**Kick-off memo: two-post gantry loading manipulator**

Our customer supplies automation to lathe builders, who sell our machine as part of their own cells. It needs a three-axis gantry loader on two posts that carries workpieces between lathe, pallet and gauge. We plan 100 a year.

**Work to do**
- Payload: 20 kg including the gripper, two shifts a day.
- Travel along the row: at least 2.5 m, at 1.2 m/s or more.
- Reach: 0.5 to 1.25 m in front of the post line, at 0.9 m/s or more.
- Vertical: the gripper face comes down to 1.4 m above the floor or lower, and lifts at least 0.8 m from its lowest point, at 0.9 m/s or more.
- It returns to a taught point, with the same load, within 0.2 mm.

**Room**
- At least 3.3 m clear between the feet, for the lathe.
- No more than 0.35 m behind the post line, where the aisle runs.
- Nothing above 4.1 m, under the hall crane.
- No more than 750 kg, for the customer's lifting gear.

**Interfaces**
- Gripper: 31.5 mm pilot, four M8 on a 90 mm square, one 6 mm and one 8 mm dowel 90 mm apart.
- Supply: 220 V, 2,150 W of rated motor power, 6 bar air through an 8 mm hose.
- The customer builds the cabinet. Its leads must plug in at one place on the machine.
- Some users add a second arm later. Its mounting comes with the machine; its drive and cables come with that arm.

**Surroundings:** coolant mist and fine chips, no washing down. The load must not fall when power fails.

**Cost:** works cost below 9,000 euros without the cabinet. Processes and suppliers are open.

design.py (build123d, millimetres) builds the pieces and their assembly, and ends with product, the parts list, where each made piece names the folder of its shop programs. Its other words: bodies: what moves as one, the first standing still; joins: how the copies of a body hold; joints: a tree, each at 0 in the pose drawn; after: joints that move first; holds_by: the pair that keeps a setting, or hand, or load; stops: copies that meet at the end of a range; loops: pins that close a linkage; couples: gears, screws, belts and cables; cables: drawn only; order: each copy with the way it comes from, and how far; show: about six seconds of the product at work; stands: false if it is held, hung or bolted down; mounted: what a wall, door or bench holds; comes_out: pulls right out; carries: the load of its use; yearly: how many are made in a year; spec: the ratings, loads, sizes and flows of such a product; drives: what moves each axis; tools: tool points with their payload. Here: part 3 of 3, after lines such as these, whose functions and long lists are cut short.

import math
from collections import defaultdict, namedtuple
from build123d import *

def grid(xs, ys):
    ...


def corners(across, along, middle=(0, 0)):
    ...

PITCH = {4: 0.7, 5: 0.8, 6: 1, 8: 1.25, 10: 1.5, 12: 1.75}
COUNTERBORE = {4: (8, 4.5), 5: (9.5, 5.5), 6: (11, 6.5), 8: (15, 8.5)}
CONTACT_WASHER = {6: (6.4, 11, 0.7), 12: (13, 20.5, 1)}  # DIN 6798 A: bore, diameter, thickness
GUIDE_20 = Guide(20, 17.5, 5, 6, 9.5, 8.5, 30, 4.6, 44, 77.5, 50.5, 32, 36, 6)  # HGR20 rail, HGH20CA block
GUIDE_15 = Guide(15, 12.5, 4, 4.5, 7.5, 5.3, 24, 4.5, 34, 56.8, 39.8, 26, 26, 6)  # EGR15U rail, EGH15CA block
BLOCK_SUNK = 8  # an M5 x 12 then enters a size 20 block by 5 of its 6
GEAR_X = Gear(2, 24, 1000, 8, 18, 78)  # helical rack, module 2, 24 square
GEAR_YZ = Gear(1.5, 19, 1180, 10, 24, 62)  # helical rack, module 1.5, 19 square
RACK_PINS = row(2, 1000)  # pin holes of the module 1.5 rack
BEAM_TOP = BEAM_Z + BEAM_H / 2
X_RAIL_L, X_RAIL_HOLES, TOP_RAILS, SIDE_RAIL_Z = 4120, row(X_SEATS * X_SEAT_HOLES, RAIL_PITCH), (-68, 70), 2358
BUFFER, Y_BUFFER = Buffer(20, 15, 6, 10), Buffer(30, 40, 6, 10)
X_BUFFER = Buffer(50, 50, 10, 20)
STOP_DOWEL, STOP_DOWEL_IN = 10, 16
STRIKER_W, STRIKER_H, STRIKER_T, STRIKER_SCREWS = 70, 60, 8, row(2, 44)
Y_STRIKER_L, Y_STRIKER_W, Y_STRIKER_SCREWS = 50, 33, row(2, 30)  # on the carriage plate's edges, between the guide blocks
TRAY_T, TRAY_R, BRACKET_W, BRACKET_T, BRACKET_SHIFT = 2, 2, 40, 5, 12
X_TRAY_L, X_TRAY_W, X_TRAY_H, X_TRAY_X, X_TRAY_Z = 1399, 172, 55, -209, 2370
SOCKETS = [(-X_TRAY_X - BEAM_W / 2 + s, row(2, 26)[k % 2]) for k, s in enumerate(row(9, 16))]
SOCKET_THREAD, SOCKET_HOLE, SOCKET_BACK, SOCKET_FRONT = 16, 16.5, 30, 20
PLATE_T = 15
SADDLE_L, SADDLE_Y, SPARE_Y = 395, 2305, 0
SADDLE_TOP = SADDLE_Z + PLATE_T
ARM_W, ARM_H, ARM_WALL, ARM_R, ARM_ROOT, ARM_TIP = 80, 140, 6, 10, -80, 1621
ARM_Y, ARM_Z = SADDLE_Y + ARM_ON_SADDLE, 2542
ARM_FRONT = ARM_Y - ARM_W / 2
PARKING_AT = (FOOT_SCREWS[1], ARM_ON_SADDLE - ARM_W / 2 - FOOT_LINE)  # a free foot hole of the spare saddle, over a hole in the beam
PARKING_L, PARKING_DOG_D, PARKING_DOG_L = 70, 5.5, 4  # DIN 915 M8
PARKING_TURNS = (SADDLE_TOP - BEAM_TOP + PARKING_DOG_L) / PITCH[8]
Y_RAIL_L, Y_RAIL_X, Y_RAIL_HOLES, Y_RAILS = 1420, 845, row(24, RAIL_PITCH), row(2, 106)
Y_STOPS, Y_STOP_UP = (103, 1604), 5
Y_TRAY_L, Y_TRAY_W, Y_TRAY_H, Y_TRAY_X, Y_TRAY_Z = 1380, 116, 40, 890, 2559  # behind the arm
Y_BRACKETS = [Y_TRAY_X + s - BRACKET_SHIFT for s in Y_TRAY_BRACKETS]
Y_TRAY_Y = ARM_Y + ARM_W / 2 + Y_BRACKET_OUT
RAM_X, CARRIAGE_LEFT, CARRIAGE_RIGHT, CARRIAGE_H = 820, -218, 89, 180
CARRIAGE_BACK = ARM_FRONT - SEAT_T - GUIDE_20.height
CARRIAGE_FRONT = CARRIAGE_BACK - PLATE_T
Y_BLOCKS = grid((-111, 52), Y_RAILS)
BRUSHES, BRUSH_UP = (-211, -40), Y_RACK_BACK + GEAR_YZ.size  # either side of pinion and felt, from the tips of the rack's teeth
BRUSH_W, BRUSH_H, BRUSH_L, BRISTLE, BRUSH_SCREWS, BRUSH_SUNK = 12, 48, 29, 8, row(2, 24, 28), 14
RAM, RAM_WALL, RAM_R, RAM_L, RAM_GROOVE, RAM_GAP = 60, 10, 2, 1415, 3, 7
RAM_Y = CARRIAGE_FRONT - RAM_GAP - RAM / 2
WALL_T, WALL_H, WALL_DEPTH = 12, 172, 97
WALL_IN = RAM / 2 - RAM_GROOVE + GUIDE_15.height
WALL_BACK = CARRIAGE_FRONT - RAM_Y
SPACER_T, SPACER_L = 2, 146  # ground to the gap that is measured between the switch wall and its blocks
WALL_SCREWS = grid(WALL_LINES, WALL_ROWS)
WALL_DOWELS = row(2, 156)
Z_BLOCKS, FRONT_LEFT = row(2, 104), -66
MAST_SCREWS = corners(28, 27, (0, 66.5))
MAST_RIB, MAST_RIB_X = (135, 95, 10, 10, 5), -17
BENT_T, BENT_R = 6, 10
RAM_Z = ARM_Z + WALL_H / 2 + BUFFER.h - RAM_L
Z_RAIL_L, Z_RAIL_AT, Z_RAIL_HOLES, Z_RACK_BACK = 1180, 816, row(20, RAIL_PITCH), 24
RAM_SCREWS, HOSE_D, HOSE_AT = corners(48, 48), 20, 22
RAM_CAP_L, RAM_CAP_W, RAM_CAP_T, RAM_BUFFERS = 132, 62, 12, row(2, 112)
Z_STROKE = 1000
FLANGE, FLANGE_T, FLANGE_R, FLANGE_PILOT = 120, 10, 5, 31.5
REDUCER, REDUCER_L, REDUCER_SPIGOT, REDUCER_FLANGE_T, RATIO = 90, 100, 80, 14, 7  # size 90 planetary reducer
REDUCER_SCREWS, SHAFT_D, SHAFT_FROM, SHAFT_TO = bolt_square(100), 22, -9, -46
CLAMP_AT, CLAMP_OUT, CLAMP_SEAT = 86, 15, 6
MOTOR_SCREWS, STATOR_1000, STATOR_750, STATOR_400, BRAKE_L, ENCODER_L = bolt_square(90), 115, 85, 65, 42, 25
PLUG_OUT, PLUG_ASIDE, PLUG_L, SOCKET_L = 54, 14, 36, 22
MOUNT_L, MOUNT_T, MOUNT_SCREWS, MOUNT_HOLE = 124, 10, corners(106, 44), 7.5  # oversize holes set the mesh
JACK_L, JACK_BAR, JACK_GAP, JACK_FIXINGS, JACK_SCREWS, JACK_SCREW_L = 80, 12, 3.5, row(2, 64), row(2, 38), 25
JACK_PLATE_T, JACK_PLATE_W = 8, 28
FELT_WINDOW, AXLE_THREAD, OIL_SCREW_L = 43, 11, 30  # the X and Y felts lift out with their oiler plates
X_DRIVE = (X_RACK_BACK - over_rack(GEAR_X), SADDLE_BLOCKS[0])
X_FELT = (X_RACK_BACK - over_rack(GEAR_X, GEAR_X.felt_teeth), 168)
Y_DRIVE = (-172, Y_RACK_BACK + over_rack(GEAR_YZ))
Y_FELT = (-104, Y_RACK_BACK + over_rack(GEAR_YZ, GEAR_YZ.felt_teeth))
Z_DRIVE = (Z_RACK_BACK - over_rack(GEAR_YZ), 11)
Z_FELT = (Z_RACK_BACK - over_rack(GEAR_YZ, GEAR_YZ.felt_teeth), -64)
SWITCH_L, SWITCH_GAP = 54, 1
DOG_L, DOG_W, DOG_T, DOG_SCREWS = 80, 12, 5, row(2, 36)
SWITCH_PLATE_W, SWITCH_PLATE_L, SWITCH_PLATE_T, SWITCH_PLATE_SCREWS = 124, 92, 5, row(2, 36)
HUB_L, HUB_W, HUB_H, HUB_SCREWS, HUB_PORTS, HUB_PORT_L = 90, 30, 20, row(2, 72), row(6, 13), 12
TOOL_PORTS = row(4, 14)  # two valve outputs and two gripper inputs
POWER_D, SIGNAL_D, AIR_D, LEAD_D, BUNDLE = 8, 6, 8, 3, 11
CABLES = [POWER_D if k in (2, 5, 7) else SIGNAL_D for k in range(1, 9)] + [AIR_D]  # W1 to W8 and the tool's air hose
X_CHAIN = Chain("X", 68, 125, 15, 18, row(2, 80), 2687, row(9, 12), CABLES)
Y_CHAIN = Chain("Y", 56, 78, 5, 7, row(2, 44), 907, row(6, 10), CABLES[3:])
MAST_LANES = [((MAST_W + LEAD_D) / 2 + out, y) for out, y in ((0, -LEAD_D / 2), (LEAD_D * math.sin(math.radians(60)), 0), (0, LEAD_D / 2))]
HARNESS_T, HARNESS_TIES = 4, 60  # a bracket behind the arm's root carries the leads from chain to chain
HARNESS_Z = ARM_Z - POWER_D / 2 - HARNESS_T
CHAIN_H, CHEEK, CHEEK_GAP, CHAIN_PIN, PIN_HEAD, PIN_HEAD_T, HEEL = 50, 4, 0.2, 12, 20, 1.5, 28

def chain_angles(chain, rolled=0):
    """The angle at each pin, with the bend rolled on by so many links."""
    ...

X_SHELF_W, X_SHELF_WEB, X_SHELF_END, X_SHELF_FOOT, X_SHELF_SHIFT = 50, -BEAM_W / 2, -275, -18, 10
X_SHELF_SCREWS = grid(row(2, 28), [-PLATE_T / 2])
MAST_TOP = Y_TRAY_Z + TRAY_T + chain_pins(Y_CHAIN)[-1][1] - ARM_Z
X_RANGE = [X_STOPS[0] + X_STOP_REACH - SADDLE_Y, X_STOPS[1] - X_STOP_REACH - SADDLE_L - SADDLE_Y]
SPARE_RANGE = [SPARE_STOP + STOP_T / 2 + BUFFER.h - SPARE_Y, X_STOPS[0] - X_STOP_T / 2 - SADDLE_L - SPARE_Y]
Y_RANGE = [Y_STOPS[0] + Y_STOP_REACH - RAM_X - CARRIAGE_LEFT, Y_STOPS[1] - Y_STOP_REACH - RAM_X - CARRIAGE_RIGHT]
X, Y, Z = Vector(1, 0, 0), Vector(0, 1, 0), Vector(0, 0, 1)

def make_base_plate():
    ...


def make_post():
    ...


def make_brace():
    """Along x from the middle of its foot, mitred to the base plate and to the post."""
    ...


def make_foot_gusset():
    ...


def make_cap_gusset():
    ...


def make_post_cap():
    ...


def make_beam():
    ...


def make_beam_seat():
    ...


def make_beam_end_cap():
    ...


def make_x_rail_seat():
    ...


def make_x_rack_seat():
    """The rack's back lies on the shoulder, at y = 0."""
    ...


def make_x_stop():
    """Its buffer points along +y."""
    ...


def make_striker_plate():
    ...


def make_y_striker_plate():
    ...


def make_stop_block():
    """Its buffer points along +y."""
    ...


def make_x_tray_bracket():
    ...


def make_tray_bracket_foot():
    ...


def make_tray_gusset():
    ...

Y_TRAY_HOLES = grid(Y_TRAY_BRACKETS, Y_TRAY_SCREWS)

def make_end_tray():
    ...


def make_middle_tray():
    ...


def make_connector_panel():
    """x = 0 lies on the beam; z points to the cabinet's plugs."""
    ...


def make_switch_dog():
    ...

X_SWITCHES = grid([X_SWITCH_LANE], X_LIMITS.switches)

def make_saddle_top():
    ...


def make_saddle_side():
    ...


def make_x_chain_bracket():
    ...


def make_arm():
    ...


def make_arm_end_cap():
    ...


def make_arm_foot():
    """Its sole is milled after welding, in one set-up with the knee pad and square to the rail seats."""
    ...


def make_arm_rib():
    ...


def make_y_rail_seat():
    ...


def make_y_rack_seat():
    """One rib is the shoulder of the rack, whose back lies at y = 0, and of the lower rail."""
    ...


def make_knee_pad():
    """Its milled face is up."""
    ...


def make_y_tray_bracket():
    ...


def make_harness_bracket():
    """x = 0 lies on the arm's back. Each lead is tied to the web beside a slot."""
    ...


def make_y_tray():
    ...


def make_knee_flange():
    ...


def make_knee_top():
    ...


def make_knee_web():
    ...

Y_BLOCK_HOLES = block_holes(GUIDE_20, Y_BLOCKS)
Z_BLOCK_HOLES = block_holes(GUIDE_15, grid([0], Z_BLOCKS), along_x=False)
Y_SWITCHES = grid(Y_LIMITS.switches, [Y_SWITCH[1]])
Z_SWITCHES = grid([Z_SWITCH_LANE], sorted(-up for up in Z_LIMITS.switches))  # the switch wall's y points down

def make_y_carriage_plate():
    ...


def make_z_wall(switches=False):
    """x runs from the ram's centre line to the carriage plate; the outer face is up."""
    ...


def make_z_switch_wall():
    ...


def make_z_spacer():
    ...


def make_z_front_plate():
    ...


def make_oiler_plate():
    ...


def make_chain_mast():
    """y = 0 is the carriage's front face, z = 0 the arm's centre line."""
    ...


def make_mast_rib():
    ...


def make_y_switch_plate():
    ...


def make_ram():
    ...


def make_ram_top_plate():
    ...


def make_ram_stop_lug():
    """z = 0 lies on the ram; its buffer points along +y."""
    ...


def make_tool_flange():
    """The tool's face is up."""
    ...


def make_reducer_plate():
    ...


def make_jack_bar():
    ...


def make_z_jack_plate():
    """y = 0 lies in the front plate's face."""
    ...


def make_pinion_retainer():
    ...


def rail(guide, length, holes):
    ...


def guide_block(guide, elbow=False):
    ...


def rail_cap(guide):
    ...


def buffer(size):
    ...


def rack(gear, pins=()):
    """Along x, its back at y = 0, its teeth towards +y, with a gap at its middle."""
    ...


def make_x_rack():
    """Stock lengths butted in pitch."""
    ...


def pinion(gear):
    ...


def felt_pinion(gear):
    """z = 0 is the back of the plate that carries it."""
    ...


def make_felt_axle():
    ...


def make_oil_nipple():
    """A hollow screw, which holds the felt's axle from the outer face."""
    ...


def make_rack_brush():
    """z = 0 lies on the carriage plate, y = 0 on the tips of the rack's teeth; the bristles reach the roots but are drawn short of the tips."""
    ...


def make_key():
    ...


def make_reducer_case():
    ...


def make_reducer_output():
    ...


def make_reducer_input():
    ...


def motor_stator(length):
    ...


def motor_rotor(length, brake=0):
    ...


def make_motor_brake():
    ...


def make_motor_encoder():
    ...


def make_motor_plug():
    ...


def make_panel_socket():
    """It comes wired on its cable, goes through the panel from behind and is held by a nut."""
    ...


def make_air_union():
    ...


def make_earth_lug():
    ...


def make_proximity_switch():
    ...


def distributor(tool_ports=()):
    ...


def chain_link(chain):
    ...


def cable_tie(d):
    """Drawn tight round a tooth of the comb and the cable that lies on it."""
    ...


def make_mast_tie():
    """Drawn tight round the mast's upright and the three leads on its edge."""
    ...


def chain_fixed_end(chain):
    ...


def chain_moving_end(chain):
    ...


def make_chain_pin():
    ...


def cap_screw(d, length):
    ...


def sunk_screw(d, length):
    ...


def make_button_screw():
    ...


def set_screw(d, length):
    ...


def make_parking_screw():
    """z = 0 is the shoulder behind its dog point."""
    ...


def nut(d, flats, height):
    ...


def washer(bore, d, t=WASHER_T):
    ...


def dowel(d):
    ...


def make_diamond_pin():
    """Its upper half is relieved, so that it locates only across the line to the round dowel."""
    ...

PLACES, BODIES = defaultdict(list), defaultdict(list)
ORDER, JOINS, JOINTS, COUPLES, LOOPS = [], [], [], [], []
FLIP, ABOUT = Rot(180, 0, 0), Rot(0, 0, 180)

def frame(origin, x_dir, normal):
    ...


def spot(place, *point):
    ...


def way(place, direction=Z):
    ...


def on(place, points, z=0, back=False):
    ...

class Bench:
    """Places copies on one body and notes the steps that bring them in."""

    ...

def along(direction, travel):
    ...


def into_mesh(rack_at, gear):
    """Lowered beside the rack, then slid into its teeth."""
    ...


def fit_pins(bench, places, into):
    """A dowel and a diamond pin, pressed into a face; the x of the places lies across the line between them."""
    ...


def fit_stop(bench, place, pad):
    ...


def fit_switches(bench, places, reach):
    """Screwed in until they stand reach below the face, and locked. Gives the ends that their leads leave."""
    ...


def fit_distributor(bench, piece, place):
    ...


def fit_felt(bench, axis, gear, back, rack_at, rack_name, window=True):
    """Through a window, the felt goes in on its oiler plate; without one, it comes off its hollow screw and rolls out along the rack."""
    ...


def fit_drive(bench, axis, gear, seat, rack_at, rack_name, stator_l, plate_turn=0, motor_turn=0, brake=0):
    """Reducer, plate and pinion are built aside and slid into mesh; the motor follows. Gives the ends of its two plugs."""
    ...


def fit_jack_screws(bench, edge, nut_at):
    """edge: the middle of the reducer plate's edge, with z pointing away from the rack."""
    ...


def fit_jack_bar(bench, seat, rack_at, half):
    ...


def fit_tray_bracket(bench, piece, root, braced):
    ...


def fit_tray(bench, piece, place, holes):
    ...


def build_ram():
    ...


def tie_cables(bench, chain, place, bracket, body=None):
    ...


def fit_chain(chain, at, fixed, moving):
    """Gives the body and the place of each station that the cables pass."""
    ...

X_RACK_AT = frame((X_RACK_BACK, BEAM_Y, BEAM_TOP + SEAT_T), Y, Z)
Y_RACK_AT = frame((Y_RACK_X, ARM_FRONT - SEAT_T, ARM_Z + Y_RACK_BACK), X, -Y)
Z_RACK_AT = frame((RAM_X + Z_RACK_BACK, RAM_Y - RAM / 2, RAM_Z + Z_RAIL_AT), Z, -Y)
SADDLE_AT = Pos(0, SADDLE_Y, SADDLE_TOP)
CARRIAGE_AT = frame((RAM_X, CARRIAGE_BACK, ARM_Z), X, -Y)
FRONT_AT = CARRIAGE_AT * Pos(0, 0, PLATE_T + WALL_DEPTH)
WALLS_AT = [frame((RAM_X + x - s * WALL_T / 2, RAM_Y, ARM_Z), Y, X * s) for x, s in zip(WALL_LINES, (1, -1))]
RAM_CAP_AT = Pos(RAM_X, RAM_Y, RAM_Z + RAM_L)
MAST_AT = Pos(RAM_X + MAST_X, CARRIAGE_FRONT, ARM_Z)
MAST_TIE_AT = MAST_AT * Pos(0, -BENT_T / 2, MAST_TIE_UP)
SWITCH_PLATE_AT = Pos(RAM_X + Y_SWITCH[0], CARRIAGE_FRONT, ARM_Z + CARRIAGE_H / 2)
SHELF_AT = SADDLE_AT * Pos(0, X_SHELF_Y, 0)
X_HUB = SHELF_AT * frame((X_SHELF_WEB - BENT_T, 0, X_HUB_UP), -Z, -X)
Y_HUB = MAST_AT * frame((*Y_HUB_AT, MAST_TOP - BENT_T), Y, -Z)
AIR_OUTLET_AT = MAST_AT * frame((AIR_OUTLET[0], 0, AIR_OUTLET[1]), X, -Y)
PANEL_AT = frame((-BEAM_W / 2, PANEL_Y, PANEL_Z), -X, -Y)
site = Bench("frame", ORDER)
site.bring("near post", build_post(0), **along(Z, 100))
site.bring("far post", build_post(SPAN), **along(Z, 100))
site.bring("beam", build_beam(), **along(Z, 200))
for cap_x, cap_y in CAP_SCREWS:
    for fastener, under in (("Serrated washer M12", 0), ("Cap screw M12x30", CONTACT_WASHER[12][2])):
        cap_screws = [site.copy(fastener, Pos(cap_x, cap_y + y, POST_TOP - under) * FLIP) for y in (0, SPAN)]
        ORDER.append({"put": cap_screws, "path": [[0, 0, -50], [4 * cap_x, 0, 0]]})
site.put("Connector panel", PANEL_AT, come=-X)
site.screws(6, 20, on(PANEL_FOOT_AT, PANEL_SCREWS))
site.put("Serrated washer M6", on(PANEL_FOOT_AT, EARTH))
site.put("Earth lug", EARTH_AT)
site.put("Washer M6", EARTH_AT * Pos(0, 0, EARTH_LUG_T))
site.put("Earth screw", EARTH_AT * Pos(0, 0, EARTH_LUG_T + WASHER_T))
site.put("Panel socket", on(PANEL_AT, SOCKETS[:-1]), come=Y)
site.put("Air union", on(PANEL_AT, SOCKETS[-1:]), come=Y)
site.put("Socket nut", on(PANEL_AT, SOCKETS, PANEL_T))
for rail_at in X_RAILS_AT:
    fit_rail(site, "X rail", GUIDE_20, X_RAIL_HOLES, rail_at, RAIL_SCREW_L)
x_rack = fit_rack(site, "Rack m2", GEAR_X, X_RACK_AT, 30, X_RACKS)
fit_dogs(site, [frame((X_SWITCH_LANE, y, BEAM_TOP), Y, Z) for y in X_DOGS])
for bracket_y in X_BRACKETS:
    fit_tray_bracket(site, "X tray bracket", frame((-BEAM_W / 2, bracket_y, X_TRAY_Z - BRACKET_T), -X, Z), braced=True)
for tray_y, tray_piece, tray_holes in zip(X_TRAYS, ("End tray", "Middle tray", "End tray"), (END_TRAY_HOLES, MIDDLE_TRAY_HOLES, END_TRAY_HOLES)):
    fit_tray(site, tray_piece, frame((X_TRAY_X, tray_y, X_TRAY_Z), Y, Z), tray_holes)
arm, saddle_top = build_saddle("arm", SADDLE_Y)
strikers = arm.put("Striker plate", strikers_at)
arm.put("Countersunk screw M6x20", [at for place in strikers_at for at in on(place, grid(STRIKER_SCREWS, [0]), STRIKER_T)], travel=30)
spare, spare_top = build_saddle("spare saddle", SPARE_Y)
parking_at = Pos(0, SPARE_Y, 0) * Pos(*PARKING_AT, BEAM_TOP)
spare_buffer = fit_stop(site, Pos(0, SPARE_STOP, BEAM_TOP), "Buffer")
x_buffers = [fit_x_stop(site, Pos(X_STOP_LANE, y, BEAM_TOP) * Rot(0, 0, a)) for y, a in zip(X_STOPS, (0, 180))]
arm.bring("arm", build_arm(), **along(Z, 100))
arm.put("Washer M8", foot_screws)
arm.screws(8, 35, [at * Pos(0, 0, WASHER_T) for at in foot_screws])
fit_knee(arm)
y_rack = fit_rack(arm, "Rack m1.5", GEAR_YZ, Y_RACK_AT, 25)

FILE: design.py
for bracket_x in Y_BRACKETS:
    fit_tray_bracket(arm, "Y tray bracket", frame((bracket_x, ARM_Y + ARM_W / 2, Y_TRAY_Z - BRACKET_T), Y, Z), braced=False)
harness_bracket = fit_tray_bracket(arm, "Harness bracket", frame((0, ARM_Y + ARM_W / 2, HARNESS_Z), Y, Z), braced=False)
fit_tray(arm, "Y tray", Pos(Y_TRAY_X, Y_TRAY_Y, Y_TRAY_Z), Y_TRAY_HOLES)
carriage = Bench("carriage", ORDER)
for block in Y_BLOCKS:
    outwards = ABOUT if block[0] > 0 else Location()
    carriage.put("Guide block 20", CARRIAGE_AT * Pos(*block, -GUIDE_20.height) * outwards, come=X, travel=ARM_TIP + 60 - RAM_X - block[0])
box = Bench("carriage")
box.put("Y carriage plate", CARRIAGE_AT)
brushes_at = [CARRIAGE_AT * Pos(brush_x, BRUSH_UP) * Rot(0, 180, 0) for brush_x in BRUSHES]
box.put("Rack brush", brushes_at)
box.screws(4, 25, [at for place in brushes_at for at in on(place, grid([0], BRUSH_SCREWS), BRUSH_L - BRUSH_SUNK)])
y_strikers_at = [frame((RAM_X + edge, CARRIAGE_BACK - PLATE_T / 2, ARM_Z + Y_STOP_UP), Z, out) for edge, out in ((CARRIAGE_LEFT, -X), (CARRIAGE_RIGHT, X))]
y_strikers = box.put("Y striker plate", y_strikers_at)
box.put("Countersunk screw M5x16", [at for place in y_strikers_at for at in on(place, grid(Y_STRIKER_SCREWS, [0]), STRIKER_T)], travel=30)
for wall_piece, wall_at in zip(("Z wall", "Z switch wall"), WALLS_AT):
    wall = Bench("carriage")
    fit_pins(wall, [wall_at * frame((WALL_BACK, s, WALL_T / 2), Z, X) for s in WALL_DOWELS], wall.put(wall_piece, wall_at))
    box.bring(wall_piece.lower(), wall, **along(-Y, 60))
box.screws(5, 20, on(CARRIAGE_AT, WALL_SCREWS, COUNTERBORE[5][1], back=True))
carriage.bring("Y carriage", box, **along(-Y, 80))
carriage.screws(5, 12, on(CARRIAGE_AT, Y_BLOCK_HOLES, PLATE_T - BLOCK_SUNK))
fit_felt(carriage, "Y", GEAR_YZ, CARRIAGE_AT * Pos(*Y_FELT) * Rot(0, 0, 90), Y_RACK_AT, y_rack)
fit_felt(arm, "X", GEAR_X, SADDLE_AT * Pos(*X_FELT, -PLATE_T), X_RACK_AT, x_rack)
y_buffers = [fit_stop(arm, frame((x, ARM_FRONT, ARM_Z + Y_STOP_UP), Z * s, -Y), "Y buffer") for x, s in zip(Y_STOPS, (-1, 1))]

# Z axis: the ram goes in from the front with its blocks on it, and is screwed to the plain wall; the spacer then fills the gap at the other
ram_unit, z_rack, z_upper_stop = build_ram()
ram = Bench("ram", ORDER)
ram.bring("ram", ram_unit, **along(-Y, 120))
carriage.screws(4, 12, on(WALLS_AT[0], Z_BLOCK_HOLES, WALL_T - COUNTERBORE[4][1]))
carriage.put("Z spacer", WALLS_AT[1] * Pos(0, 0, -SPACER_T), come=-Y, travel=100)
carriage.screws(4, 12, on(WALLS_AT[1], Z_BLOCK_HOLES, WALL_T - COUNTERBORE[4][1] - SPACER_T))
ram_cap = Bench("ram")
ram_cap.put("Ram top plate", RAM_CAP_AT)
z_lower_stop = ram_cap.put("Buffer", on(RAM_CAP_AT, grid(RAM_BUFFERS, [0]), back=True), travel=15)[1]
ram.bring("ram top", ram_cap, **along(Z, 60))
ram.put("Ram screw, thread lock", on(RAM_CAP_AT, RAM_SCREWS, RAM_CAP_T - COUNTERBORE[6][1]), travel=40)
lid = Bench("carriage")
lid.put("Z front plate", FRONT_AT)
fit_felt(lid, "Z", GEAR_YZ, FRONT_AT * Pos(*Z_FELT), Z_RACK_AT, z_rack, window=False)
carriage.bring("Z front", lid, **into_mesh(Z_RACK_AT, GEAR_YZ))
carriage.screws(5, 20, on(FRONT_AT, WALL_SCREWS, PLATE_T - COUNTERBORE[5][1]))

# Switches
x_switches = fit_switches(arm, on(SADDLE_AT, X_SWITCHES), SADDLE_TOP - BEAM_TOP - DOG_T - SWITCH_GAP)
carriage.put("Y switch plate", SWITCH_PLATE_AT)
carriage.screws(5, 16, on(SWITCH_PLATE_AT, grid(SWITCH_PLATE_SCREWS, [PLATE_T / 2]), SWITCH_PLATE_T))
y_switches = fit_switches(carriage, on(SWITCH_PLATE_AT, Y_SWITCHES, SWITCH_PLATE_T), (CARRIAGE_H - ARM_H) / 2 + SWITCH_PLATE_T - DOG_T - SWITCH_GAP)
z_switches = fit_switches(carriage, on(WALLS_AT[1], Z_SWITCHES, WALL_T), WALL_IN + SPACER_T + WALL_T - RAM / 2 - DOG_T - SWITCH_GAP)

x_seat, y_seat, z_seat = SADDLE_AT * Pos(*X_DRIVE), CARRIAGE_AT * Pos(*Y_DRIVE, PLATE_T), FRONT_AT * Pos(*Z_DRIVE, PLATE_T)
x_plugs = fit_drive(arm, "X", GEAR_X, x_seat, X_RACK_AT, x_rack, STATOR_1000)
fit_jack_bar(arm, x_seat, X_RACK_AT, REDUCER / 2)
z_plugs = fit_drive(carriage, "Z", GEAR_YZ, z_seat, Z_RACK_AT, z_rack, STATOR_750, motor_turn=-90, brake=BRAKE_L)
jack_at = FRONT_AT * frame((FRONT_LEFT, Z_DRIVE[1], PLATE_T), -Y, -X)
carriage.put("Z jack plate", jack_at)
carriage.screws(5, 16, on(jack_at, grid(JACK_FIXINGS, [-PLATE_T / 2]), JACK_PLATE_T))
jack_gap = Z_DRIVE[0] - REDUCER / 2 - FRONT_LEFT
fit_jack_screws(carriage, jack_at * Pos(0, MOUNT_T / 2, -jack_gap), jack_gap + JACK_PLATE_T)
y_plugs = fit_drive(carriage, "Y", GEAR_YZ, y_seat, Y_RACK_AT, y_rack, STATOR_400, plate_turn=90)
fit_jack_bar(carriage, y_seat, Y_RACK_AT, MOUNT_L / 2)

# Cable chains
arm.put("X chain bracket", SHELF_AT, come=-X)
arm.screws(5, 16, on(SHELF_AT * frame((X_SHELF_WEB, 0, 0), -Y, -X), X_SHELF_SCREWS, BENT_T))
fit_distributor(arm, "Switch distributor", X_HUB)
mast = Bench("carriage")
mast_sheet = mast.put("Chain mast", MAST_AT)
mast.put("Mast rib", MAST_AT * frame((MAST_RIB_X, 0, MAST_TOP - BENT_T), Y, -X), come=(0, 1, -1), weld=mast_sheet)
fit_distributor(mast, "Carriage distributor", Y_HUB)
mast.put("Air union", AIR_OUTLET_AT, come=Y)
mast.put("Socket nut", AIR_OUTLET_AT * Pos(0, 0, BENT_T))
carriage.bring("mast", mast, **along(Z, 100))
carriage.screws(5, 16, on(MAST_AT * frame((0, 0, 0), X, -Y), MAST_SCREWS, BENT_T))
x_stations = fit_chain(X_CHAIN, frame((X_TRAY_X, X_CHAIN.start, X_TRAY_Z + TRAY_T + CHAIN_H / 2), Y, Z), "frame", "arm")
y_stations = fit_chain(Y_CHAIN, Pos(Y_CHAIN.start, Y_TRAY_Y, Y_TRAY_Z + TRAY_T + CHAIN_H / 2), "arm", "carriage")
tie_cables(arm, Y_CHAIN, Pos(-HARNESS_TIES, Y_TRAY_Y, ARM_Z), harness_bracket)
mast_tie = carriage.copy("Mast cable tie", MAST_TIE_AT)
ORDER.append({"put": [mast_tie], "in_place": "tied"})
JOINS.append([mast_tie, mast_sheet[0], "tie"])


# ================================================================ harness
def route(body, d, *points):
    """Straight runs between the points, with bends of a little over three diameters' radius."""
    points = [Vector(*p) for p in points]
    runs = [(b - a).normalized() for a, b in zip(points, points[1:])]
    stations = [(points[0], runs[0])]
    for corner, before, after in zip(points[1:], runs, runs[1:]):
        back = max(3.4 * d * math.tan(math.radians(before.get_angle(after) / 2)), d)
        stations += [(corner - before * back, before), (corner + after * back, after)]
    return [[body, [round(v, 2) for v in p], [round(v, 3) for v in run]] for p, run in stations + [(points[-1], runs[-1])]]


def through_chain(stations, lane, d):
    return [[body, spot(place, 0, lane, (d - POWER_D) / 2), way(place, X)] for body, place in stations]


def from_base(k):
    """From socket k along the open tray and through the X chain."""
    d = CABLES[k]
    chain = through_chain(x_stations, X_CHAIN.lanes[k], d)
    (x, y, z), (lane, mouth, height) = spot(PANEL_AT, *SOCKETS[k], -SOCKET_BACK), chain[0][1]
    return route("frame", d, (x, y, z), (x, y + 40, z), (lane, mouth - 40, height), (lane, mouth, height))[:-1] + chain


def to_carriage(k):
    """On under the X chain's bracket, over the harness bracket behind the arm and through the Y chain."""
    d = Y_CHAIN.cables[k]
    cable, chain = from_base(k + 3), through_chain(y_stations, Y_CHAIN.lanes[k], d)
    (x, y, z), (mouth, lane, height) = cable[-1][1], chain[0][1]
    level, floor, start = HARNESS_Z + HARNESS_T + d / 2, Y_TRAY_Z + TRAY_T + POWER_D, Y_TRAY_X - Y_TRAY_L / 2
    return cable + route("arm", d, (x, y, z), (x, y - 40, z), (x, y - 40, level), (x, lane, level), (start - 130, lane, level), (start - 30, lane, floor),
                         (mouth - 120, lane, floor), (mouth - 25, lane, height), (mouth, lane, height))[1:-1] + chain


def x_motor_cable(k, plug):
    d, cable = CABLES[k], from_base(k)
    x, y, z = cable[-1][1]
    out, low = y - 62 - 12 * k, z - 52 - 14 * k
    return cable + route("arm", d, (x, y, z), (x, out, z), (x + 85, out, low), (plug[0], plug[1], low), plug)[1:]


def x_trunk():
    cable, port = from_base(0), spot(X_HUB, HUB_L / 2 + HUB_PORT_L, 0, HUB_H / 2)
    x, y, z = cable[-1][1]
    return cable + route("arm", SIGNAL_D, (x, y, z), (x, y - 40, z), (x, y - 40, port[2] - 28), (port[0], port[1], port[2] - 28), port)[1:]


def carriage_cable(k, plug):
    d, cable = Y_CHAIN.cables[k], to_carriage(k)
    x, y, z = cable[-1][1]
    drop = x - 33 - BUNDLE * k
    if plug in y_plugs:
        down = [(plug[0], CARRIAGE_FRONT - 60, plug[2])]
    else:
        down = [(drop, CARRIAGE_FRONT - 30, z - 95), (drop, CARRIAGE_FRONT - 110 - BUNDLE * k, z - 115), (plug[0], CARRIAGE_FRONT - 170 - BUNDLE * k, plug[2])]
    return cable + route("carriage", d, (x, y, z), (drop, y, z), (drop, ARM_Y + 20, z), *down, plug)[1:]


def carriage_trunk():
    cable, port = to_carriage(4), spot(Y_HUB, HUB_L / 2 + HUB_PORT_L, 0, HUB_H / 2)
    x, y, z = cable[-1][1]
    return cable + route("carriage", SIGNAL_D, (x, y, z), (x - 35, y, z), (x - 35, y, port[2] - 8), (port[0], y, port[2]), port)[1:]


def air_hose():
    hose, port = to_carriage(5), spot(AIR_OUTLET_AT, 0, 0, -SOCKET_BACK)
    x, y, z = hose[-1][1]
    return hose + route("carriage", AIR_D, (x, y, z), (x - 55, y, z), (x - 55, y, port[2]), (port[0], port[1] + 40, port[2]), port)[1:]

def switch_leads():
    leads = []
    for k, (x, y, z) in enumerate(x_switches):
        port = spot(X_HUB, HUB_PORTS[2 + k], HUB_W / 2 + HUB_PORT_L, HUB_H / 2)
        out, past, level = port[0] - 24, port[1] - 14, port[2]
        leads.append(route("arm", LEAD_D, (x, y, z), (x, y, level), (out, y, level), (out, past, level), (port[0], past, level), port))
    for k, (x, y, z) in enumerate(y_switches):
        port = spot(Y_HUB, HUB_PORTS[3 + k], HUB_W / 2 + HUB_PORT_L, HUB_H / 2)
        leads.append(route("carriage", LEAD_D, (x, y, z), (x, y, z + 15), (x, port[1], port[2]), port))
    for k, (x, y, z) in enumerate(z_switches):
        port = spot(Y_HUB, HUB_PORTS[k], HUB_W / 2 + HUB_PORT_L, HUB_H / 2)
        edge, lane, tie = spot(MAST_TIE_AT, *MAST_LANES[k], 0)
        leads.append(route("carriage", LEAD_D, (x, y, z), (x - 14, y, z), (x - 14, y + 22, z), (edge, lane - 14, z + 12), (edge, lane, z + 26), (edge, lane, tie + 30 - 10 * k),
                           (edge, lane + 20, tie + 45 - 12 * k), (port[0] + 14, port[1], port[2] - 24), (port[0] + 14, port[1], port[2]), port))
    return leads


RUNS = [
    x_trunk(),  # W1
    x_motor_cable(1, x_plugs[0]),  # W2
    x_motor_cable(2, x_plugs[1]),  # W3
    carriage_cable(0, z_plugs[1]),  # W4
    carriage_cable(1, z_plugs[0]),  # W5
    carriage_cable(2, y_plugs[1]),  # W6
    carriage_cable(3, y_plugs[0]),  # W7
    carriage_trunk(),  # W8
    air_hose(),
]
HARNESS = [*zip(CABLES, RUNS), *[(LEAD_D, lead) for lead in switch_leads()]]


# ================================================================ the loading cycle
def traverse(x_links, y_links, seconds):
    """X and Y travel together; for every two pitches of travel a chain's bend rolls on by one link."""
    moves, before = [], (x_links[0], y_links[0])
    count = abs(x_links[1] - x_links[0])
    for k in range(1, count + 1):
        now = [a + int(math.copysign(min(k, abs(b - a)), b - a)) for a, b in (x_links, y_links)]
        move = {}
        for chain, was, rolled in zip((X_CHAIN, Y_CHAIN), before, now):
            if was != rolled:
                first = chain.lower + min(was, rolled)
                angles = zip(chain_angles(chain, rolled)[:-1], chain_angles(chain))
                move[chain.axis] = 2 * chain.pitch * rolled
                move.update({f"{chain.axis} chain {pin + 1}": a - drawn for pin, (a, drawn) in enumerate(angles) if pin - first not in (2, 4)})
        moves.append({"move": move, "seconds": seconds * (2 if k in (1, count) else 1), "steady": True})
        before = now
    return moves


SHOW = [
    {"move": {"Z": 700}, "seconds": 0.9},
    *traverse((0, -12), (0, 5), 0.115),
    {"move": {"Z": 60}, "seconds": 0.8},
    {"move": {"Z": 700}, "seconds": 0.8},
    *traverse((-12, 0), (5, 0), 0.115),
    {"move": {"Z": 60}, "seconds": 0.9},
]


# ================================================================ parts list
STEEL, STRONG_STEEL, SHEET, ALUMINIUM = "mild steel S235", "structural steel S355", "steel DC01", "aluminium 6061-T6"
PAINT, ANODISED, ZINC, BLACK, URETHANE = "#c6c8bd paint", "aluminium", "zinc steel", "blackened steel", "#d6c65a rubber"
REDUCER_NAME = "planetary reducer size 90, ratio 7, 50 N m, with clamp hub 19"
X_SERVO = "AC servo motor 80 frame 220 V 1000 W 3.2 N m 3000 rpm with 17-bit absolute encoder"  # the load's inertia is 10 times that of rotor and reducer input
Y_SERVO = "AC servo motor 80 frame 220 V 400 W 1.27 N m 3000 rpm with 17-bit absolute encoder"
Z_SERVO = "AC servo motor 80 frame 220 V 750 W 2.4 N m 3000 rpm with 17-bit absolute encoder and spring-applied holding brake 24 V 4 N m"
X_CHAIN_NAME, Y_CHAIN_NAME = "cable drag chain 42 x 108, pitch 68", "cable drag chain 42 x 61, pitch 56"


def made(material, finish, *names, **words):
    return {name: {"folder": name.lower().replace(" ", "_"), "material": material, "finish": finish, **words} for name in names}


def bought(name, material, finish, grams, threads=()):
    return {"bought": name, "material": material, "finish": finish, "grams": grams, **({"threads": list(threads)} if threads else {})}


def thread(male, d, z0, z1, points=((0, 0),), pitch=None):
    return [{"male": male, "d": d, "pitch": pitch or PITCH[d], "from": [x, y, z0], "to": [x, y, z1]} for x, y in points]


def block_threads(guide):
    return thread(False, guide.screw, guide.height, guide.height - guide.thread, corners(guide.along, guide.across))


def servo_parts(axis, name, length, stator_grams, rotor_grams):
    mouth = length - SOCKET_L
    return {
        f"{axis} motor stator": bought(name, "aluminium", "black paint", stator_grams, thread(True, 15, mouth, mouth - 8, [(-PLUG_ASIDE, PLUG_OUT)], 1)),
        f"{axis} motor rotor": bought(name, "steel", "steel", rotor_grams),
        f"{axis} motor encoder": bought(name, "aluminium", "black paint", 180, thread(True, 15, 0, -8, [(PLUG_ASIDE, PLUG_OUT)], 1)),
    }


def placed(piece, shape):
    return [place * shape for place in PLACES[piece]]


if __name__ == "__main__":
    assembly = Compound(children=[
        *placed("Base plate", make_base_plate()),  # Base plate
        *placed("Post", make_post()),  # Post
        *placed("Brace", make_brace()),  # Brace
        *placed("Foot gusset", make_foot_gusset()),  # Foot gusset
        *placed("Post cap", make_post_cap()),  # Post cap
        *placed("Cap gusset", make_cap_gusset()),  # Cap gusset
        *placed("Beam", make_beam()),  # Beam
        *placed("Beam end cap", make_beam_end_cap()),  # Beam end cap
        *placed("Beam seat", make_beam_seat()),  # Beam seat
        *placed("X rail seat", make_x_rail_seat()),  # X rail seat
        *placed("X rack seat", make_x_rack_seat()),  # X rack seat
        *placed("X tray bracket", make_x_tray_bracket()),  # X tray bracket
        *placed("Tray bracket foot", make_tray_bracket_foot()),  # Tray bracket foot
        *placed("Tray gusset", make_tray_gusset()),  # Tray gusset
        *placed("Serrated washer M12", washer(*CONTACT_WASHER[12])),  # Serrated washer M12
        *placed("Serrated washer M6", washer(*CONTACT_WASHER[6])),  # Serrated washer M6
        *placed("Earth lug", make_earth_lug()),  # Earth lug
        *placed("Earth screw", cap_screw(6, 20)),  # Earth screw
        *placed("Connector panel", make_connector_panel()),  # Connector panel
        *placed("Panel socket", make_panel_socket()),  # Panel socket
        *placed("Air union", make_air_union()),  # Air union
        *placed("Socket nut", nut(SOCKET_THREAD, 19, 4)),  # Socket nut
        *placed("X rail", rail(GUIDE_20, X_RAIL_L, X_RAIL_HOLES)),  # X rail
        *placed("Rack m2", make_x_rack()),  # Rack m2
        *placed("Switch dog", make_switch_dog()),  # Switch dog
        *placed("Countersunk screw M4x12", sunk_screw(4, 12)),  # Countersunk screw M4x12
        *placed("End tray", make_end_tray()),  # End tray
        *placed("Tray screw, thread lock", make_button_screw()),  # Tray screw, thread lock
        *placed("Middle tray", make_middle_tray()),  # Middle tray
        *placed("Guide block 20", guide_block(GUIDE_20)),  # Guide block 20
        *placed("Middle guide block 20", guide_block(GUIDE_20, elbow=True)),  # Middle guide block 20
        *placed("Saddle top", make_saddle_top()),  # Saddle top
        *placed("Felt pinion m2", felt_pinion(GEAR_X)),  # Felt pinion m2
        *placed("Felt axle", make_felt_axle()),  # Felt axle
        *placed("Felt spacer", washer(6.4, 16, PLATE_T)),  # Felt spacer
        *placed("Oil nipple", make_oil_nipple()),  # Oil nipple
        *placed("Saddle side", make_saddle_side()),  # Saddle side
        *placed("Dowel 6x24", dowel(6)),  # Dowel 6x24
        *placed("Dowel 10x24", dowel(STOP_DOWEL)),  # Dowel 10x24
        *placed("Diamond pin 6x24", make_diamond_pin()),  # Diamond pin 6x24
        *placed("Buffer", buffer(BUFFER)),  # Buffer
        *placed("X buffer", buffer(X_BUFFER)),  # X buffer
        *placed("Y buffer", buffer(Y_BUFFER)),  # Y buffer
        *placed("Stop block", make_stop_block()),  # Stop block
        *placed("X stop", make_x_stop()),  # X stop
        *placed("Striker plate", make_striker_plate()),  # Striker plate
        *placed("Countersunk screw M6x20", sunk_screw(6, 20)),  # Countersunk screw M6x20
        *placed("Y striker plate", make_y_striker_plate()),  # Y striker plate
        *placed("Countersunk screw M5x16", sunk_screw(5, 16)),  # Countersunk screw M5x16
        *placed("Arm", make_arm()),  # Arm
        *placed("Arm end cap", make_arm_end_cap()),  # Arm end cap
        *placed("Arm foot", make_arm_foot()),  # Arm foot
        *placed("Arm rib", make_arm_rib()),  # Arm rib
        *placed("Y rail seat", make_y_rail_seat()),  # Y rail seat
        *placed("Y rack seat", make_y_rack_seat()),  # Y rack seat
        *placed("Y tray bracket", make_y_tray_bracket()),  # Y tray bracket
        *placed("Harness bracket", make_harness_bracket()),  # Harness bracket
        *placed("Washer M8", washer(8.4, 16)),  # Washer M8
        *placed("Knee top", make_knee_top()),  # Knee top
        *placed("Knee pad", make_knee_pad()),  # Knee pad
        *placed("Knee flange", make_knee_flange()),  # Knee flange
        *placed("Knee web", make_knee_web()),  # Knee web
        *placed("Y rail", rail(GUIDE_20, Y_RAIL_L, Y_RAIL_HOLES)),  # Y rail
        *placed("Rail cap C5", rail_cap(GUIDE_20)),  # Rail cap C5
        *placed("Rail cap C4", rail_cap(GUIDE_15)),  # Rail cap C4
        *placed("Rack m1.5", rack(GEAR_YZ, RACK_PINS)),  # Rack m1.5
        *placed("Y tray", make_y_tray()),  # Y tray
        *placed("Y carriage plate", make_y_carriage_plate()),  # Y carriage plate
        *placed("Rack brush", make_rack_brush()),  # Rack brush
        *placed("Z wall", make_z_wall()),  # Z wall
        *placed("Z switch wall", make_z_switch_wall()),  # Z switch wall
        *placed("Z spacer", make_z_spacer()),  # Z spacer
        *placed("Felt pinion m1.5", felt_pinion(GEAR_YZ)),  # Felt pinion m1.5
        *placed("Guide block 15", guide_block(GUIDE_15)),  # Guide block 15
        *placed("Ram", make_ram()),  # Ram
        *placed("Z rail", rail(GUIDE_15, Z_RAIL_L, Z_RAIL_HOLES)),  # Z rail
        *placed("Ram stop lug", make_ram_stop_lug()),  # Ram stop lug
        *placed("Tool flange", make_tool_flange()),  # Tool flange
        *placed("Ram top plate", make_ram_top_plate()),  # Ram top plate
        *placed("Z front plate", make_z_front_plate()),  # Z front plate
        *placed("Oiler plate", make_oiler_plate()),  # Oiler plate
        *placed("Proximity switch", make_proximity_switch()),  # Proximity switch
        *placed("Lock nut M8x1", nut(8, 13, 4)),  # Lock nut M8x1
        *placed("Y switch plate", make_y_switch_plate()),  # Y switch plate
        *placed("Reducer case", make_reducer_case()),  # Reducer case
        *placed("Reducer output", make_reducer_output()),  # Reducer output
        *placed("Reducer input", make_reducer_input()),  # Reducer input
        *placed("Reducer plate", make_reducer_plate()),  # Reducer plate
        *placed("Reducer screw, thread lock", cap_screw(6, 16)),  # Reducer screw, thread lock
        *placed("Key", make_key()),  # Key
        *placed("Pinion m2", pinion(GEAR_X)),  # Pinion m2
        *placed("Pinion retainer", make_pinion_retainer()),  # Pinion retainer
        *placed("Pinion screw, thread lock", sunk_screw(6, 20)),  # Pinion screw, thread lock
        *placed("Washer M6", washer(6.4, 12)),  # Washer M6
        *placed("X motor stator", motor_stator(STATOR_1000)),  # X motor stator
        *placed("X motor rotor", motor_rotor(STATOR_1000)),  # X motor rotor
        *placed("X motor encoder", make_motor_encoder()),  # X motor encoder
        *placed("Motor screw, thread lock", cap_screw(5, 20)),  # Motor screw, thread lock
        *placed("Motor plug", make_motor_plug()),  # Motor plug
        *placed("Jack bar", make_jack_bar()),  # Jack bar
        *placed("Jack screw", set_screw(5, JACK_SCREW_L)),  # Jack screw
        *placed("Nut M5", nut(5, 8, 4.7)),  # Nut M5
        *placed("Pinion m1.5", pinion(GEAR_YZ)),  # Pinion m1.5
        *placed("Z motor stator", motor_stator(STATOR_750)),  # Z motor stator
        *placed("Z motor rotor", motor_rotor(STATOR_750, BRAKE_L)),  # Z motor rotor
        *placed("Z motor encoder", make_motor_encoder()),  # Z motor encoder
        *placed("Z motor brake", make_motor_brake()),  # Z motor brake
        *placed("Z jack plate", make_z_jack_plate()),  # Z jack plate
        *placed("Y motor stator", motor_stator(STATOR_400)),  # Y motor stator
        *placed("Y motor rotor", motor_rotor(STATOR_400)),  # Y motor rotor
        *placed("Y motor encoder", make_motor_encoder()),  # Y motor encoder
        *placed("X chain bracket", make_x_chain_bracket()),  # X chain bracket
        *placed("Switch distributor", distributor()),  # Switch distributor
        *placed("Carriage distributor", distributor(TOOL_PORTS)),  # Carriage distributor
        *placed("Chain mast", make_chain_mast()),  # Chain mast
        *placed("Mast rib", make_mast_rib()),  # Mast rib
        *placed("X chain fixed end", chain_fixed_end(X_CHAIN)),  # X chain fixed end
        *placed("X chain link", chain_link(X_CHAIN)),  # X chain link
        *placed("Chain pin", make_chain_pin()),  # Chain pin
        *placed("X chain moving end", chain_moving_end(X_CHAIN)),  # X chain moving end
        *placed("Y chain fixed end", chain_fixed_end(Y_CHAIN)),  # Y chain fixed end
        *placed("Y chain link", chain_link(Y_CHAIN)),  # Y chain link
        *placed("Y chain moving end", chain_moving_end(Y_CHAIN)),  # Y chain moving end
        *placed("Chain screw, thread lock", cap_screw(5, 12)),  # Chain screw, thread lock
        *placed("Power cable tie", cable_tie(POWER_D)),  # Power cable tie
        *placed("Signal cable tie", cable_tie(SIGNAL_D)),  # Signal cable tie
        *placed("Mast cable tie", make_mast_tie()),  # Mast cable tie
        *placed("Parking screw", make_parking_screw()),  # Parking screw
        *placed("Nut M8", nut(8, 13, 6.8)),  # Nut M8
        *placed("Cap screw M4x12", cap_screw(4, 12)),  # Cap screw M4x12
        *placed("Cap screw M4x16", cap_screw(4, 16)),  # Cap screw M4x16
        *placed("Cap screw M4x25", cap_screw(4, 25)),  # Cap screw M4x25
        *placed("Cap screw M5x12", cap_screw(5, 12)),  # Cap screw M5x12
        *placed("Cap screw M5x16", cap_screw(5, 16)),  # Cap screw M5x16
        *placed("Cap screw M5x20", cap_screw(5, 20)),  # Cap screw M5x20
        *placed("Cap screw M5x25", cap_screw(5, 25)),  # Cap screw M5x25
        *placed("Ram screw, thread lock", cap_screw(6, 16)),  # Ram screw, thread lock
        *placed("Cap screw M6x20", cap_screw(6, 20)),  # Cap screw M6x20
        *placed("Cap screw M6x25", cap_screw(6, 25)),  # Cap screw M6x25
        *placed("Cap screw M6x30", cap_screw(6, 30)),  # Cap screw M6x30
        *placed("Cap screw M8x25", cap_screw(8, 25)),  # Cap screw M8x25
        *placed("Cap screw M8x35", cap_screw(8, 35)),  # Cap screw M8x35
        *placed("Cap screw M8x80", cap_screw(8, 80)),  # Cap screw M8x80
        *placed("Cap screw M12x30", cap_screw(12, 30)),  # Cap screw M12x30
    ])

product = {
    "name": "Two-post cantilever gantry loading robot",
    "yearly": 100,
    "pieces": {
        **made(STEEL, PAINT, "Base plate", "Post", "Brace", "Foot gusset", "Post cap", "Cap gusset", "Connector panel"),
        **made(STEEL, PAINT, "Beam", "Beam end cap", "Beam seat", "X rail seat", "X rack seat", "X tray bracket", "Tray bracket foot", "Tray gusset"),
        **made(STEEL, PAINT, "Arm", "Arm end cap", "Arm foot", "Arm rib", "Y rail seat", "Y rack seat", "Y tray bracket", "Harness bracket"),
        **made(STEEL, PAINT, "Knee pad", "Knee top", "Knee flange", "Knee web", "Mast rib"),
        **made(STRONG_STEEL, PAINT, "X chain bracket", "Chain mast"),
        **made(SHEET, PAINT, "End tray", "Middle tray", "Y tray"),
        **made(ALUMINIUM, ANODISED, "Saddle top", threads=thread(False, 8, PLATE_T, 0, [PARKING_AT])),
        **made(ALUMINIUM, ANODISED, "Saddle side", "Stop block", "Y carriage plate", "Z wall", "Z switch wall", "Z front plate"),
        **made(ALUMINIUM, ANODISED, "Ram", "Ram top plate", "Ram stop lug"),
        **made(STEEL, ZINC, "Reducer plate", "Jack bar", "Z jack plate", "Oiler plate", "Y switch plate", "Switch dog", "Tool flange"),
        **made(STEEL, ZINC, "X stop", "Striker plate", "Y striker plate"),
        **made(STEEL, BLACK, "Z spacer"),
        **made("steel C45", BLACK, "Pinion retainer"),
        "X rail": bought("profile rail HGR20 x 4120", "steel", "steel", 9000),  # two butted lengths drawn as one
        "Y rail": bought("profile rail HGR20 x 1420", "steel", "steel", 3090),
        "Z rail": bought("profile rail EGR15U x 1180", "steel", "steel", 1450),
        "Guide block 20": bought("linear guide block HGH20CA, size 20, sealed", "steel", "steel", 300, block_threads(GUIDE_20)),
        "Middle guide block 20": bought("linear guide block HGH20CA, size 20, sealed, with angled nipple", "steel", "steel", 300, block_threads(GUIDE_20)),
        "Guide block 15": bought("linear guide block EGH15CA, size 15, sealed", "steel", "steel", 150, block_threads(GUIDE_15)),
        "Rail cap C5": bought("bolt hole cap C5", "acetal (POM)", "#2f6b4a plastic", 0.2),
        "Rail cap C4": bought("bolt hole cap C4", "acetal (POM)", "#2f6b4a plastic", 0.1),
        "Rack brush": bought("block brush 40 x 29 x 12 with nylon bristles 11 long and two holes for M4", "PA6", "black plastic", 15),
        "Rack m2": bought("helical rack module 2, 24 x 24, four butted lengths of 1000, hardened and ground", "steel C45", BLACK, 16000),  # drawn as one
        "Rack m1.5": bought("helical rack module 1.5, 19 x 19 x 1180, hardened and ground", "steel C45", BLACK, 2950),
        "Pinion m2": bought("helical pinion module 2, 30 teeth, bore 22, hardened and ground", "case-hardening steel 16MnCr5", "steel", 600),
        "Pinion m1.5": bought("helical pinion module 1.5, 30 teeth, bore 22, hardened and ground", "case-hardening steel 16MnCr5", "steel", 340),
        "Felt pinion m2": bought("felt lubricating pinion module 2, 18 teeth", "felt", "#d8d2bd felt", 10),
        "Felt pinion m1.5": bought("felt lubricating pinion module 1.5, 24 teeth", "felt", "#d8d2bd felt", 10),
        "Felt axle": bought("hollow mounting axle 10 x M6 for a lubricating pinion", "steel", "steel", 17, thread(False, 6, 0, -AXLE_THREAD)),
        "Felt spacer": bought("spacer sleeve 6.4 x 16 x 15", "steel", ZINC, 20),
        "Oil nipple": bought("lubricating nipple DIN 71412 A with long shank M6 x 30", "steel", ZINC, 10, thread(True, 6, 0, -OIL_SCREW_L)),
        "Key": bought("parallel key DIN 6885 A 6 x 6 x 28", "steel C45", "steel", 8),
        "Reducer case": bought(REDUCER_NAME, "steel", "steel", 2200, thread(False, 6, 0, REDUCER_FLANGE_T, REDUCER_SCREWS) + thread(False, 5, REDUCER_L, REDUCER_L - 12, MOTOR_SCREWS)),
        "Reducer output": bought(REDUCER_NAME, "steel", "steel", 900, thread(False, 6, SHAFT_TO, SHAFT_TO + 16)),
        "Reducer input": bought(REDUCER_NAME, "steel", "steel", 280, [{"male": False, "d": 5, "pitch": PITCH[5], "from": [CLAMP_OUT, 0.75, CLAMP_AT], "to": [CLAMP_OUT, 14, CLAMP_AT]}]),
        **servo_parts("X", X_SERVO, STATOR_1000, 2350, 1130),
        **servo_parts("Y", Y_SERVO, STATOR_400, 1250, 570),
        **servo_parts("Z", Z_SERVO, STATOR_750, 1700, 830),
        "Z motor brake": bought(Z_SERVO, "steel", "black paint", 800),
        "Motor plug": bought("keyed circular plug M15, 14 A", "zinc", "black plastic", 30, thread(False, 15, 0, 9, pitch=1)),
        "Panel socket": bought("keyed circular bulkhead socket M16 x 1.5, 14 A, with cable gland", "brass", "chrome", 45, thread(True, SOCKET_THREAD, 0, SOCKET_FRONT, pitch=1.5)),  # each has its own insert and keying; drawn alike
        "Air union": bought("self-sealing push-in bulkhead union M16 x 1.5 for 8 mm hose, 10 bar", "brass", "chrome", 45, thread(True, SOCKET_THREAD, 0, SOCKET_FRONT, pitch=1.5)),
        "Socket nut": bought("lock nut M16 x 1.5, 19 across flats", "brass", "chrome", 4, thread(False, SOCKET_THREAD, 0, 4, pitch=1.5)),
        "Earth lug": bought("ring cable lug DIN 46234 6-6, tinned, for the 6 mm2 protective earth", "copper", "tin", 2),
        "Earth screw": {"bought": "ISO4762 M6x20"},
        "Serrated washer M6": bought("serrated lock washer DIN 6798 A 6.4", "spring steel", ZINC, 0.3),  # teeth left off
        "Serrated washer M12": bought("serrated lock washer DIN 6798 A 13", "spring steel", ZINC, 1.5),  # teeth left off
        "Proximity switch": bought("inductive proximity switch M8 x 1, 2 mm, PNP, 24 V 10 mA", "brass", "chrome", 15, thread(True, 8, SWITCH_L - 3, 0, pitch=1)),
        "Switch distributor": bought("passive sensor distributor, 6 x M8, M12 trunk, 24 V 2 A", "PA6-GF30", "dark grey plastic", 80),
        "Carriage distributor": bought("passive sensor and actuator distributor, 10 x M8, 12-pin M12 trunk, 24 V 2 A", "PA6-GF30", "dark grey plastic", 95),
        "Buffer": bought("polyurethane buffer 20 x 15 with M6 stud", "TPU", URETHANE, 10, thread(True, BUFFER.thread, 0, -BUFFER.stud)),
        "X buffer": bought("polyurethane buffer 50 x 50, 80 Shore A, 200 J at 25 mm, with M10 stud", "TPU", URETHANE, 160, thread(True, X_BUFFER.thread, 0, -X_BUFFER.stud)),
        "Y buffer": bought("polyurethane buffer 30 x 40, 90 Shore A, 72 J at 19 mm, with M6 stud", "TPU", URETHANE, 45, thread(True, Y_BUFFER.thread, 0, -Y_BUFFER.stud)),
        "X chain link": bought(X_CHAIN_NAME, "PA6-GF30", "black plastic", 85),
        "X chain fixed end": bought("fixed end bracket for " + X_CHAIN_NAME, "PA6-GF30", "black plastic", 110),
        "X chain moving end": bought("moving end bracket for " + X_CHAIN_NAME, "PA6-GF30", "black plastic", 80),
        "Y chain link": bought(Y_CHAIN_NAME, "PA6-GF30", "black plastic", 60),
        "Y chain fixed end": bought("fixed end bracket for " + Y_CHAIN_NAME, "PA6-GF30", "black plastic", 100),
        "Y chain moving end": bought("moving end bracket for " + Y_CHAIN_NAME, "PA6-GF30", "black plastic", 70),
        "Chain pin": bought("pivot pin 12 for cable drag chain", "acetal (POM)", "#f2cf1d plastic", 1.5),
        "Power cable tie": bought("cable tie 100 x 3.6, trimmed", "PA6", "black plastic", 0.3),
        "Signal cable tie": bought("cable tie 100 x 3.6, trimmed short", "PA6", "black plastic", 0.3),
        "Mast cable tie": bought("cable tie 150 x 3.6, trimmed", "PA6", "black plastic", 0.6),
        "Chain screw, thread lock": {"bought": "ISO4762 M5x12"},
        "Parking screw": bought("set screw with dog point DIN 915 M8 x 70", "steel", BLACK, 22, thread(True, 8, PARKING_L - PARKING_DOG_L, 0)),
        "Nut M8": {"bought": "ISO4032 M8"},
        **{name: {"bought": "ISO4762 " + name.split()[-1]} for name in PLACES if name.startswith("Cap screw")},
        "Reducer screw, thread lock": {"bought": "ISO4762 M6x16"},
        "Motor screw, thread lock": {"bought": "ISO4762 M5x20"},
        "Pinion screw, thread lock": {"bought": "ISO10642 M6x20"},
        "Countersunk screw M4x12": {"bought": "ISO10642 M4x12"},
        "Countersunk screw M6x20": {"bought": "ISO10642 M6x20"},
        "Countersunk screw M5x16": {"bought": "ISO10642 M5x16"},
        "Tray screw, thread lock": {"bought": "ISO7380 M5x8"},
        "Ram screw, thread lock": {"bought": "ISO4762 M6x16"},
        "Jack screw": {"bought": "ISO4026 M5x25"},
        "Nut M5": {"bought": "ISO4032 M5"},
        "Lock nut M8x1": {"bought": "ISO4035 M8x1"},
        "Washer M6": {"bought": "ISO7089 M6"},
        "Washer M8": {"bought": "ISO7089 M8"},
        "Dowel 6x24": {"bought": "ISO2338 6x24"},
        "Dowel 10x24": {"bought": "ISO2338 10x24"},
        "Diamond pin 6x24": bought("diamond locating pin, shank 6 m6, head 5.95, 24 long, hardened", "steel", "steel", 4.6),
    },
    "bodies": dict(BODIES),
    "joins": JOINS,
    "joints": [
        {"name": "X", "type": "slide", "on": "frame", "moves": "arm", "at": [TOP_RAILS[1], SADDLE_Y + SADDLE_L / 2, BEAM_TOP + 15], "axis": [0, 1, 0], "range": X_RANGE},
        {"name": "Y", "type": "slide", "on": "arm", "moves": "carriage", "at": [RAM_X, ARM_FRONT - 15, ARM_Z], "axis": [1, 0, 0], "range": Y_RANGE},
        {"name": "Z", "type": "slide", "on": "carriage", "moves": "ram", "at": [RAM_X, RAM_Y, ARM_Z], "axis": [0, 0, 1], "range": [0, Z_STROKE]},
        {"name": "spare saddle", "type": "slide", "on": "frame", "moves": "spare saddle", "at": [TOP_RAILS[1], SPARE_Y + SADDLE_L / 2, BEAM_TOP + 15], "axis": [0, 1, 0],
         "range": SPARE_RANGE, "after": {"parking screw": 1800}, "holds_by": ["Parking screw-1", "Beam-1"]},
        {"name": "parking screw", "type": "screw", "on": "spare saddle", "moves": "parking screw", "at": spot(parking_at, 0, 0, 0), "axis": [0, 0, 1],
         "pitch": PITCH[8], "range": [0, 360 * PARKING_TURNS], "comes_out": True},  # its lock nut is slackened first and then turns with it
        *JOINTS,
    ],
    "stops": [
        *[{"joint": "X", "at": end, "between": [striker, pad]} for end, striker, pad in zip(X_RANGE, strikers, x_buffers)],
        *[{"joint": "Y", "at": end, "between": [striker, pad]} for end, striker, pad in zip(Y_RANGE, y_strikers, y_buffers)],
        {"joint": "Z", "at": 0, "between": [z_lower_stop, "Z wall-1"]},
        {"joint": "Z", "at": Z_STROKE, "between": [z_upper_stop, "Z wall-1"]},
        {"joint": "parking screw", "at": 0, "between": ["Parking screw-1", "Beam-1"]},
        {"joint": "spare saddle", "at": SPARE_RANGE[0], "between": [spare_top, spare_buffer]},
        {"joint": "spare saddle", "at": SPARE_RANGE[1], "between": [spare_top, "X stop-1"]},
    ],
    "loops": LOOPS,
    "couples": COUPLES,
    # Thrust: motor torque x 7 x 0.95 over the pinion's pitch radius; three times that at peak
    "drives": [
        {"joint": "X", "by": ["X motor stator-1", "X motor rotor-1"], "rated": 665, "peak": 2000, "speed": 1400},
        {"joint": "Y", "by": ["Y motor stator-1", "Y motor rotor-1"], "rated": 350, "peak": 1050, "speed": 1000},
        {"joint": "Z", "by": ["Z motor stator-1", "Z motor rotor-1"], "rated": 665, "peak": 2000, "speed": 1000, "brake": True},
    ],
    "tools": [{"on": "Tool flange-1", "at": [RAM_X, RAM_Y, RAM_Z - FLANGE_T], "payload_kg": 20}],
    # The cabinet stands apart (220 V, 3 kVA); its cables and air hose come along the free half of the X tray and plug into the panel.
    # From there each cable lies in the open and has a plug at both ends.
    # Rail 220 V three-phase from the three servo drives, through 4 x 1.0 mm2 with earth and screen:
    #   X motor 4.6 A, 14 A peak, by W2; Y motor 2.8 A, 8.4 A peak, by W7; Z motor 4.8 A, 14 A peak, by W5.
    # Rail 5 V 0.2 A from each drive's feedback port: X encoder by W3, Y encoder by W6, Z encoder by W4.
    # Rail 24 V 2 A from the cabinet's supply: Z brake, 0.5 A, from the brake relay by a pair in W5;
    #   X home and limit switches to controller inputs 1 to 3 by W1; those of Y and Z to inputs 4 to 9 by W8;
    #   four tool ports on the carriage distributor, 0.25 A each, to valve outputs 1 and 2 and inputs 10 and 11, also by W8.
    # Air, 6 bar: by the hose to the union on the mast. Valves and the Z chain from there to the ram's bore come with the gripper.
    # Each rail has its breaker in the cabinet, and each drive limits its motor's current and trips on overload.
    # Earth: 6 mm2 from the cabinet to the lug on the earth screw, which bonds panel and beam; serrated washers bond
    #   the posts; arm and carriage are earthed through their motors, by the earth cores of W2, W5 and W7.
    # The stop button on the cabinet drops a two-channel safety relay: the drives stop, the brake closes, torque is removed.
    "cables": [{"d": d, "finish": "black rubber", "through": through} for d, through in HARNESS],
    "order": ORDER,
    "show": SHOW,
    "stands": False,
    "mounted": ["Base plate-1", "Base plate-2"],  # six M16 anchors each; anchors, levelling screws and the fence round the cell belong to the site
    "carries": [{"on": ["Tool flange-1"], "newtons": 200}],
    "spec": {"grams": 655000, "volts": 220, "watts": 2150},
}
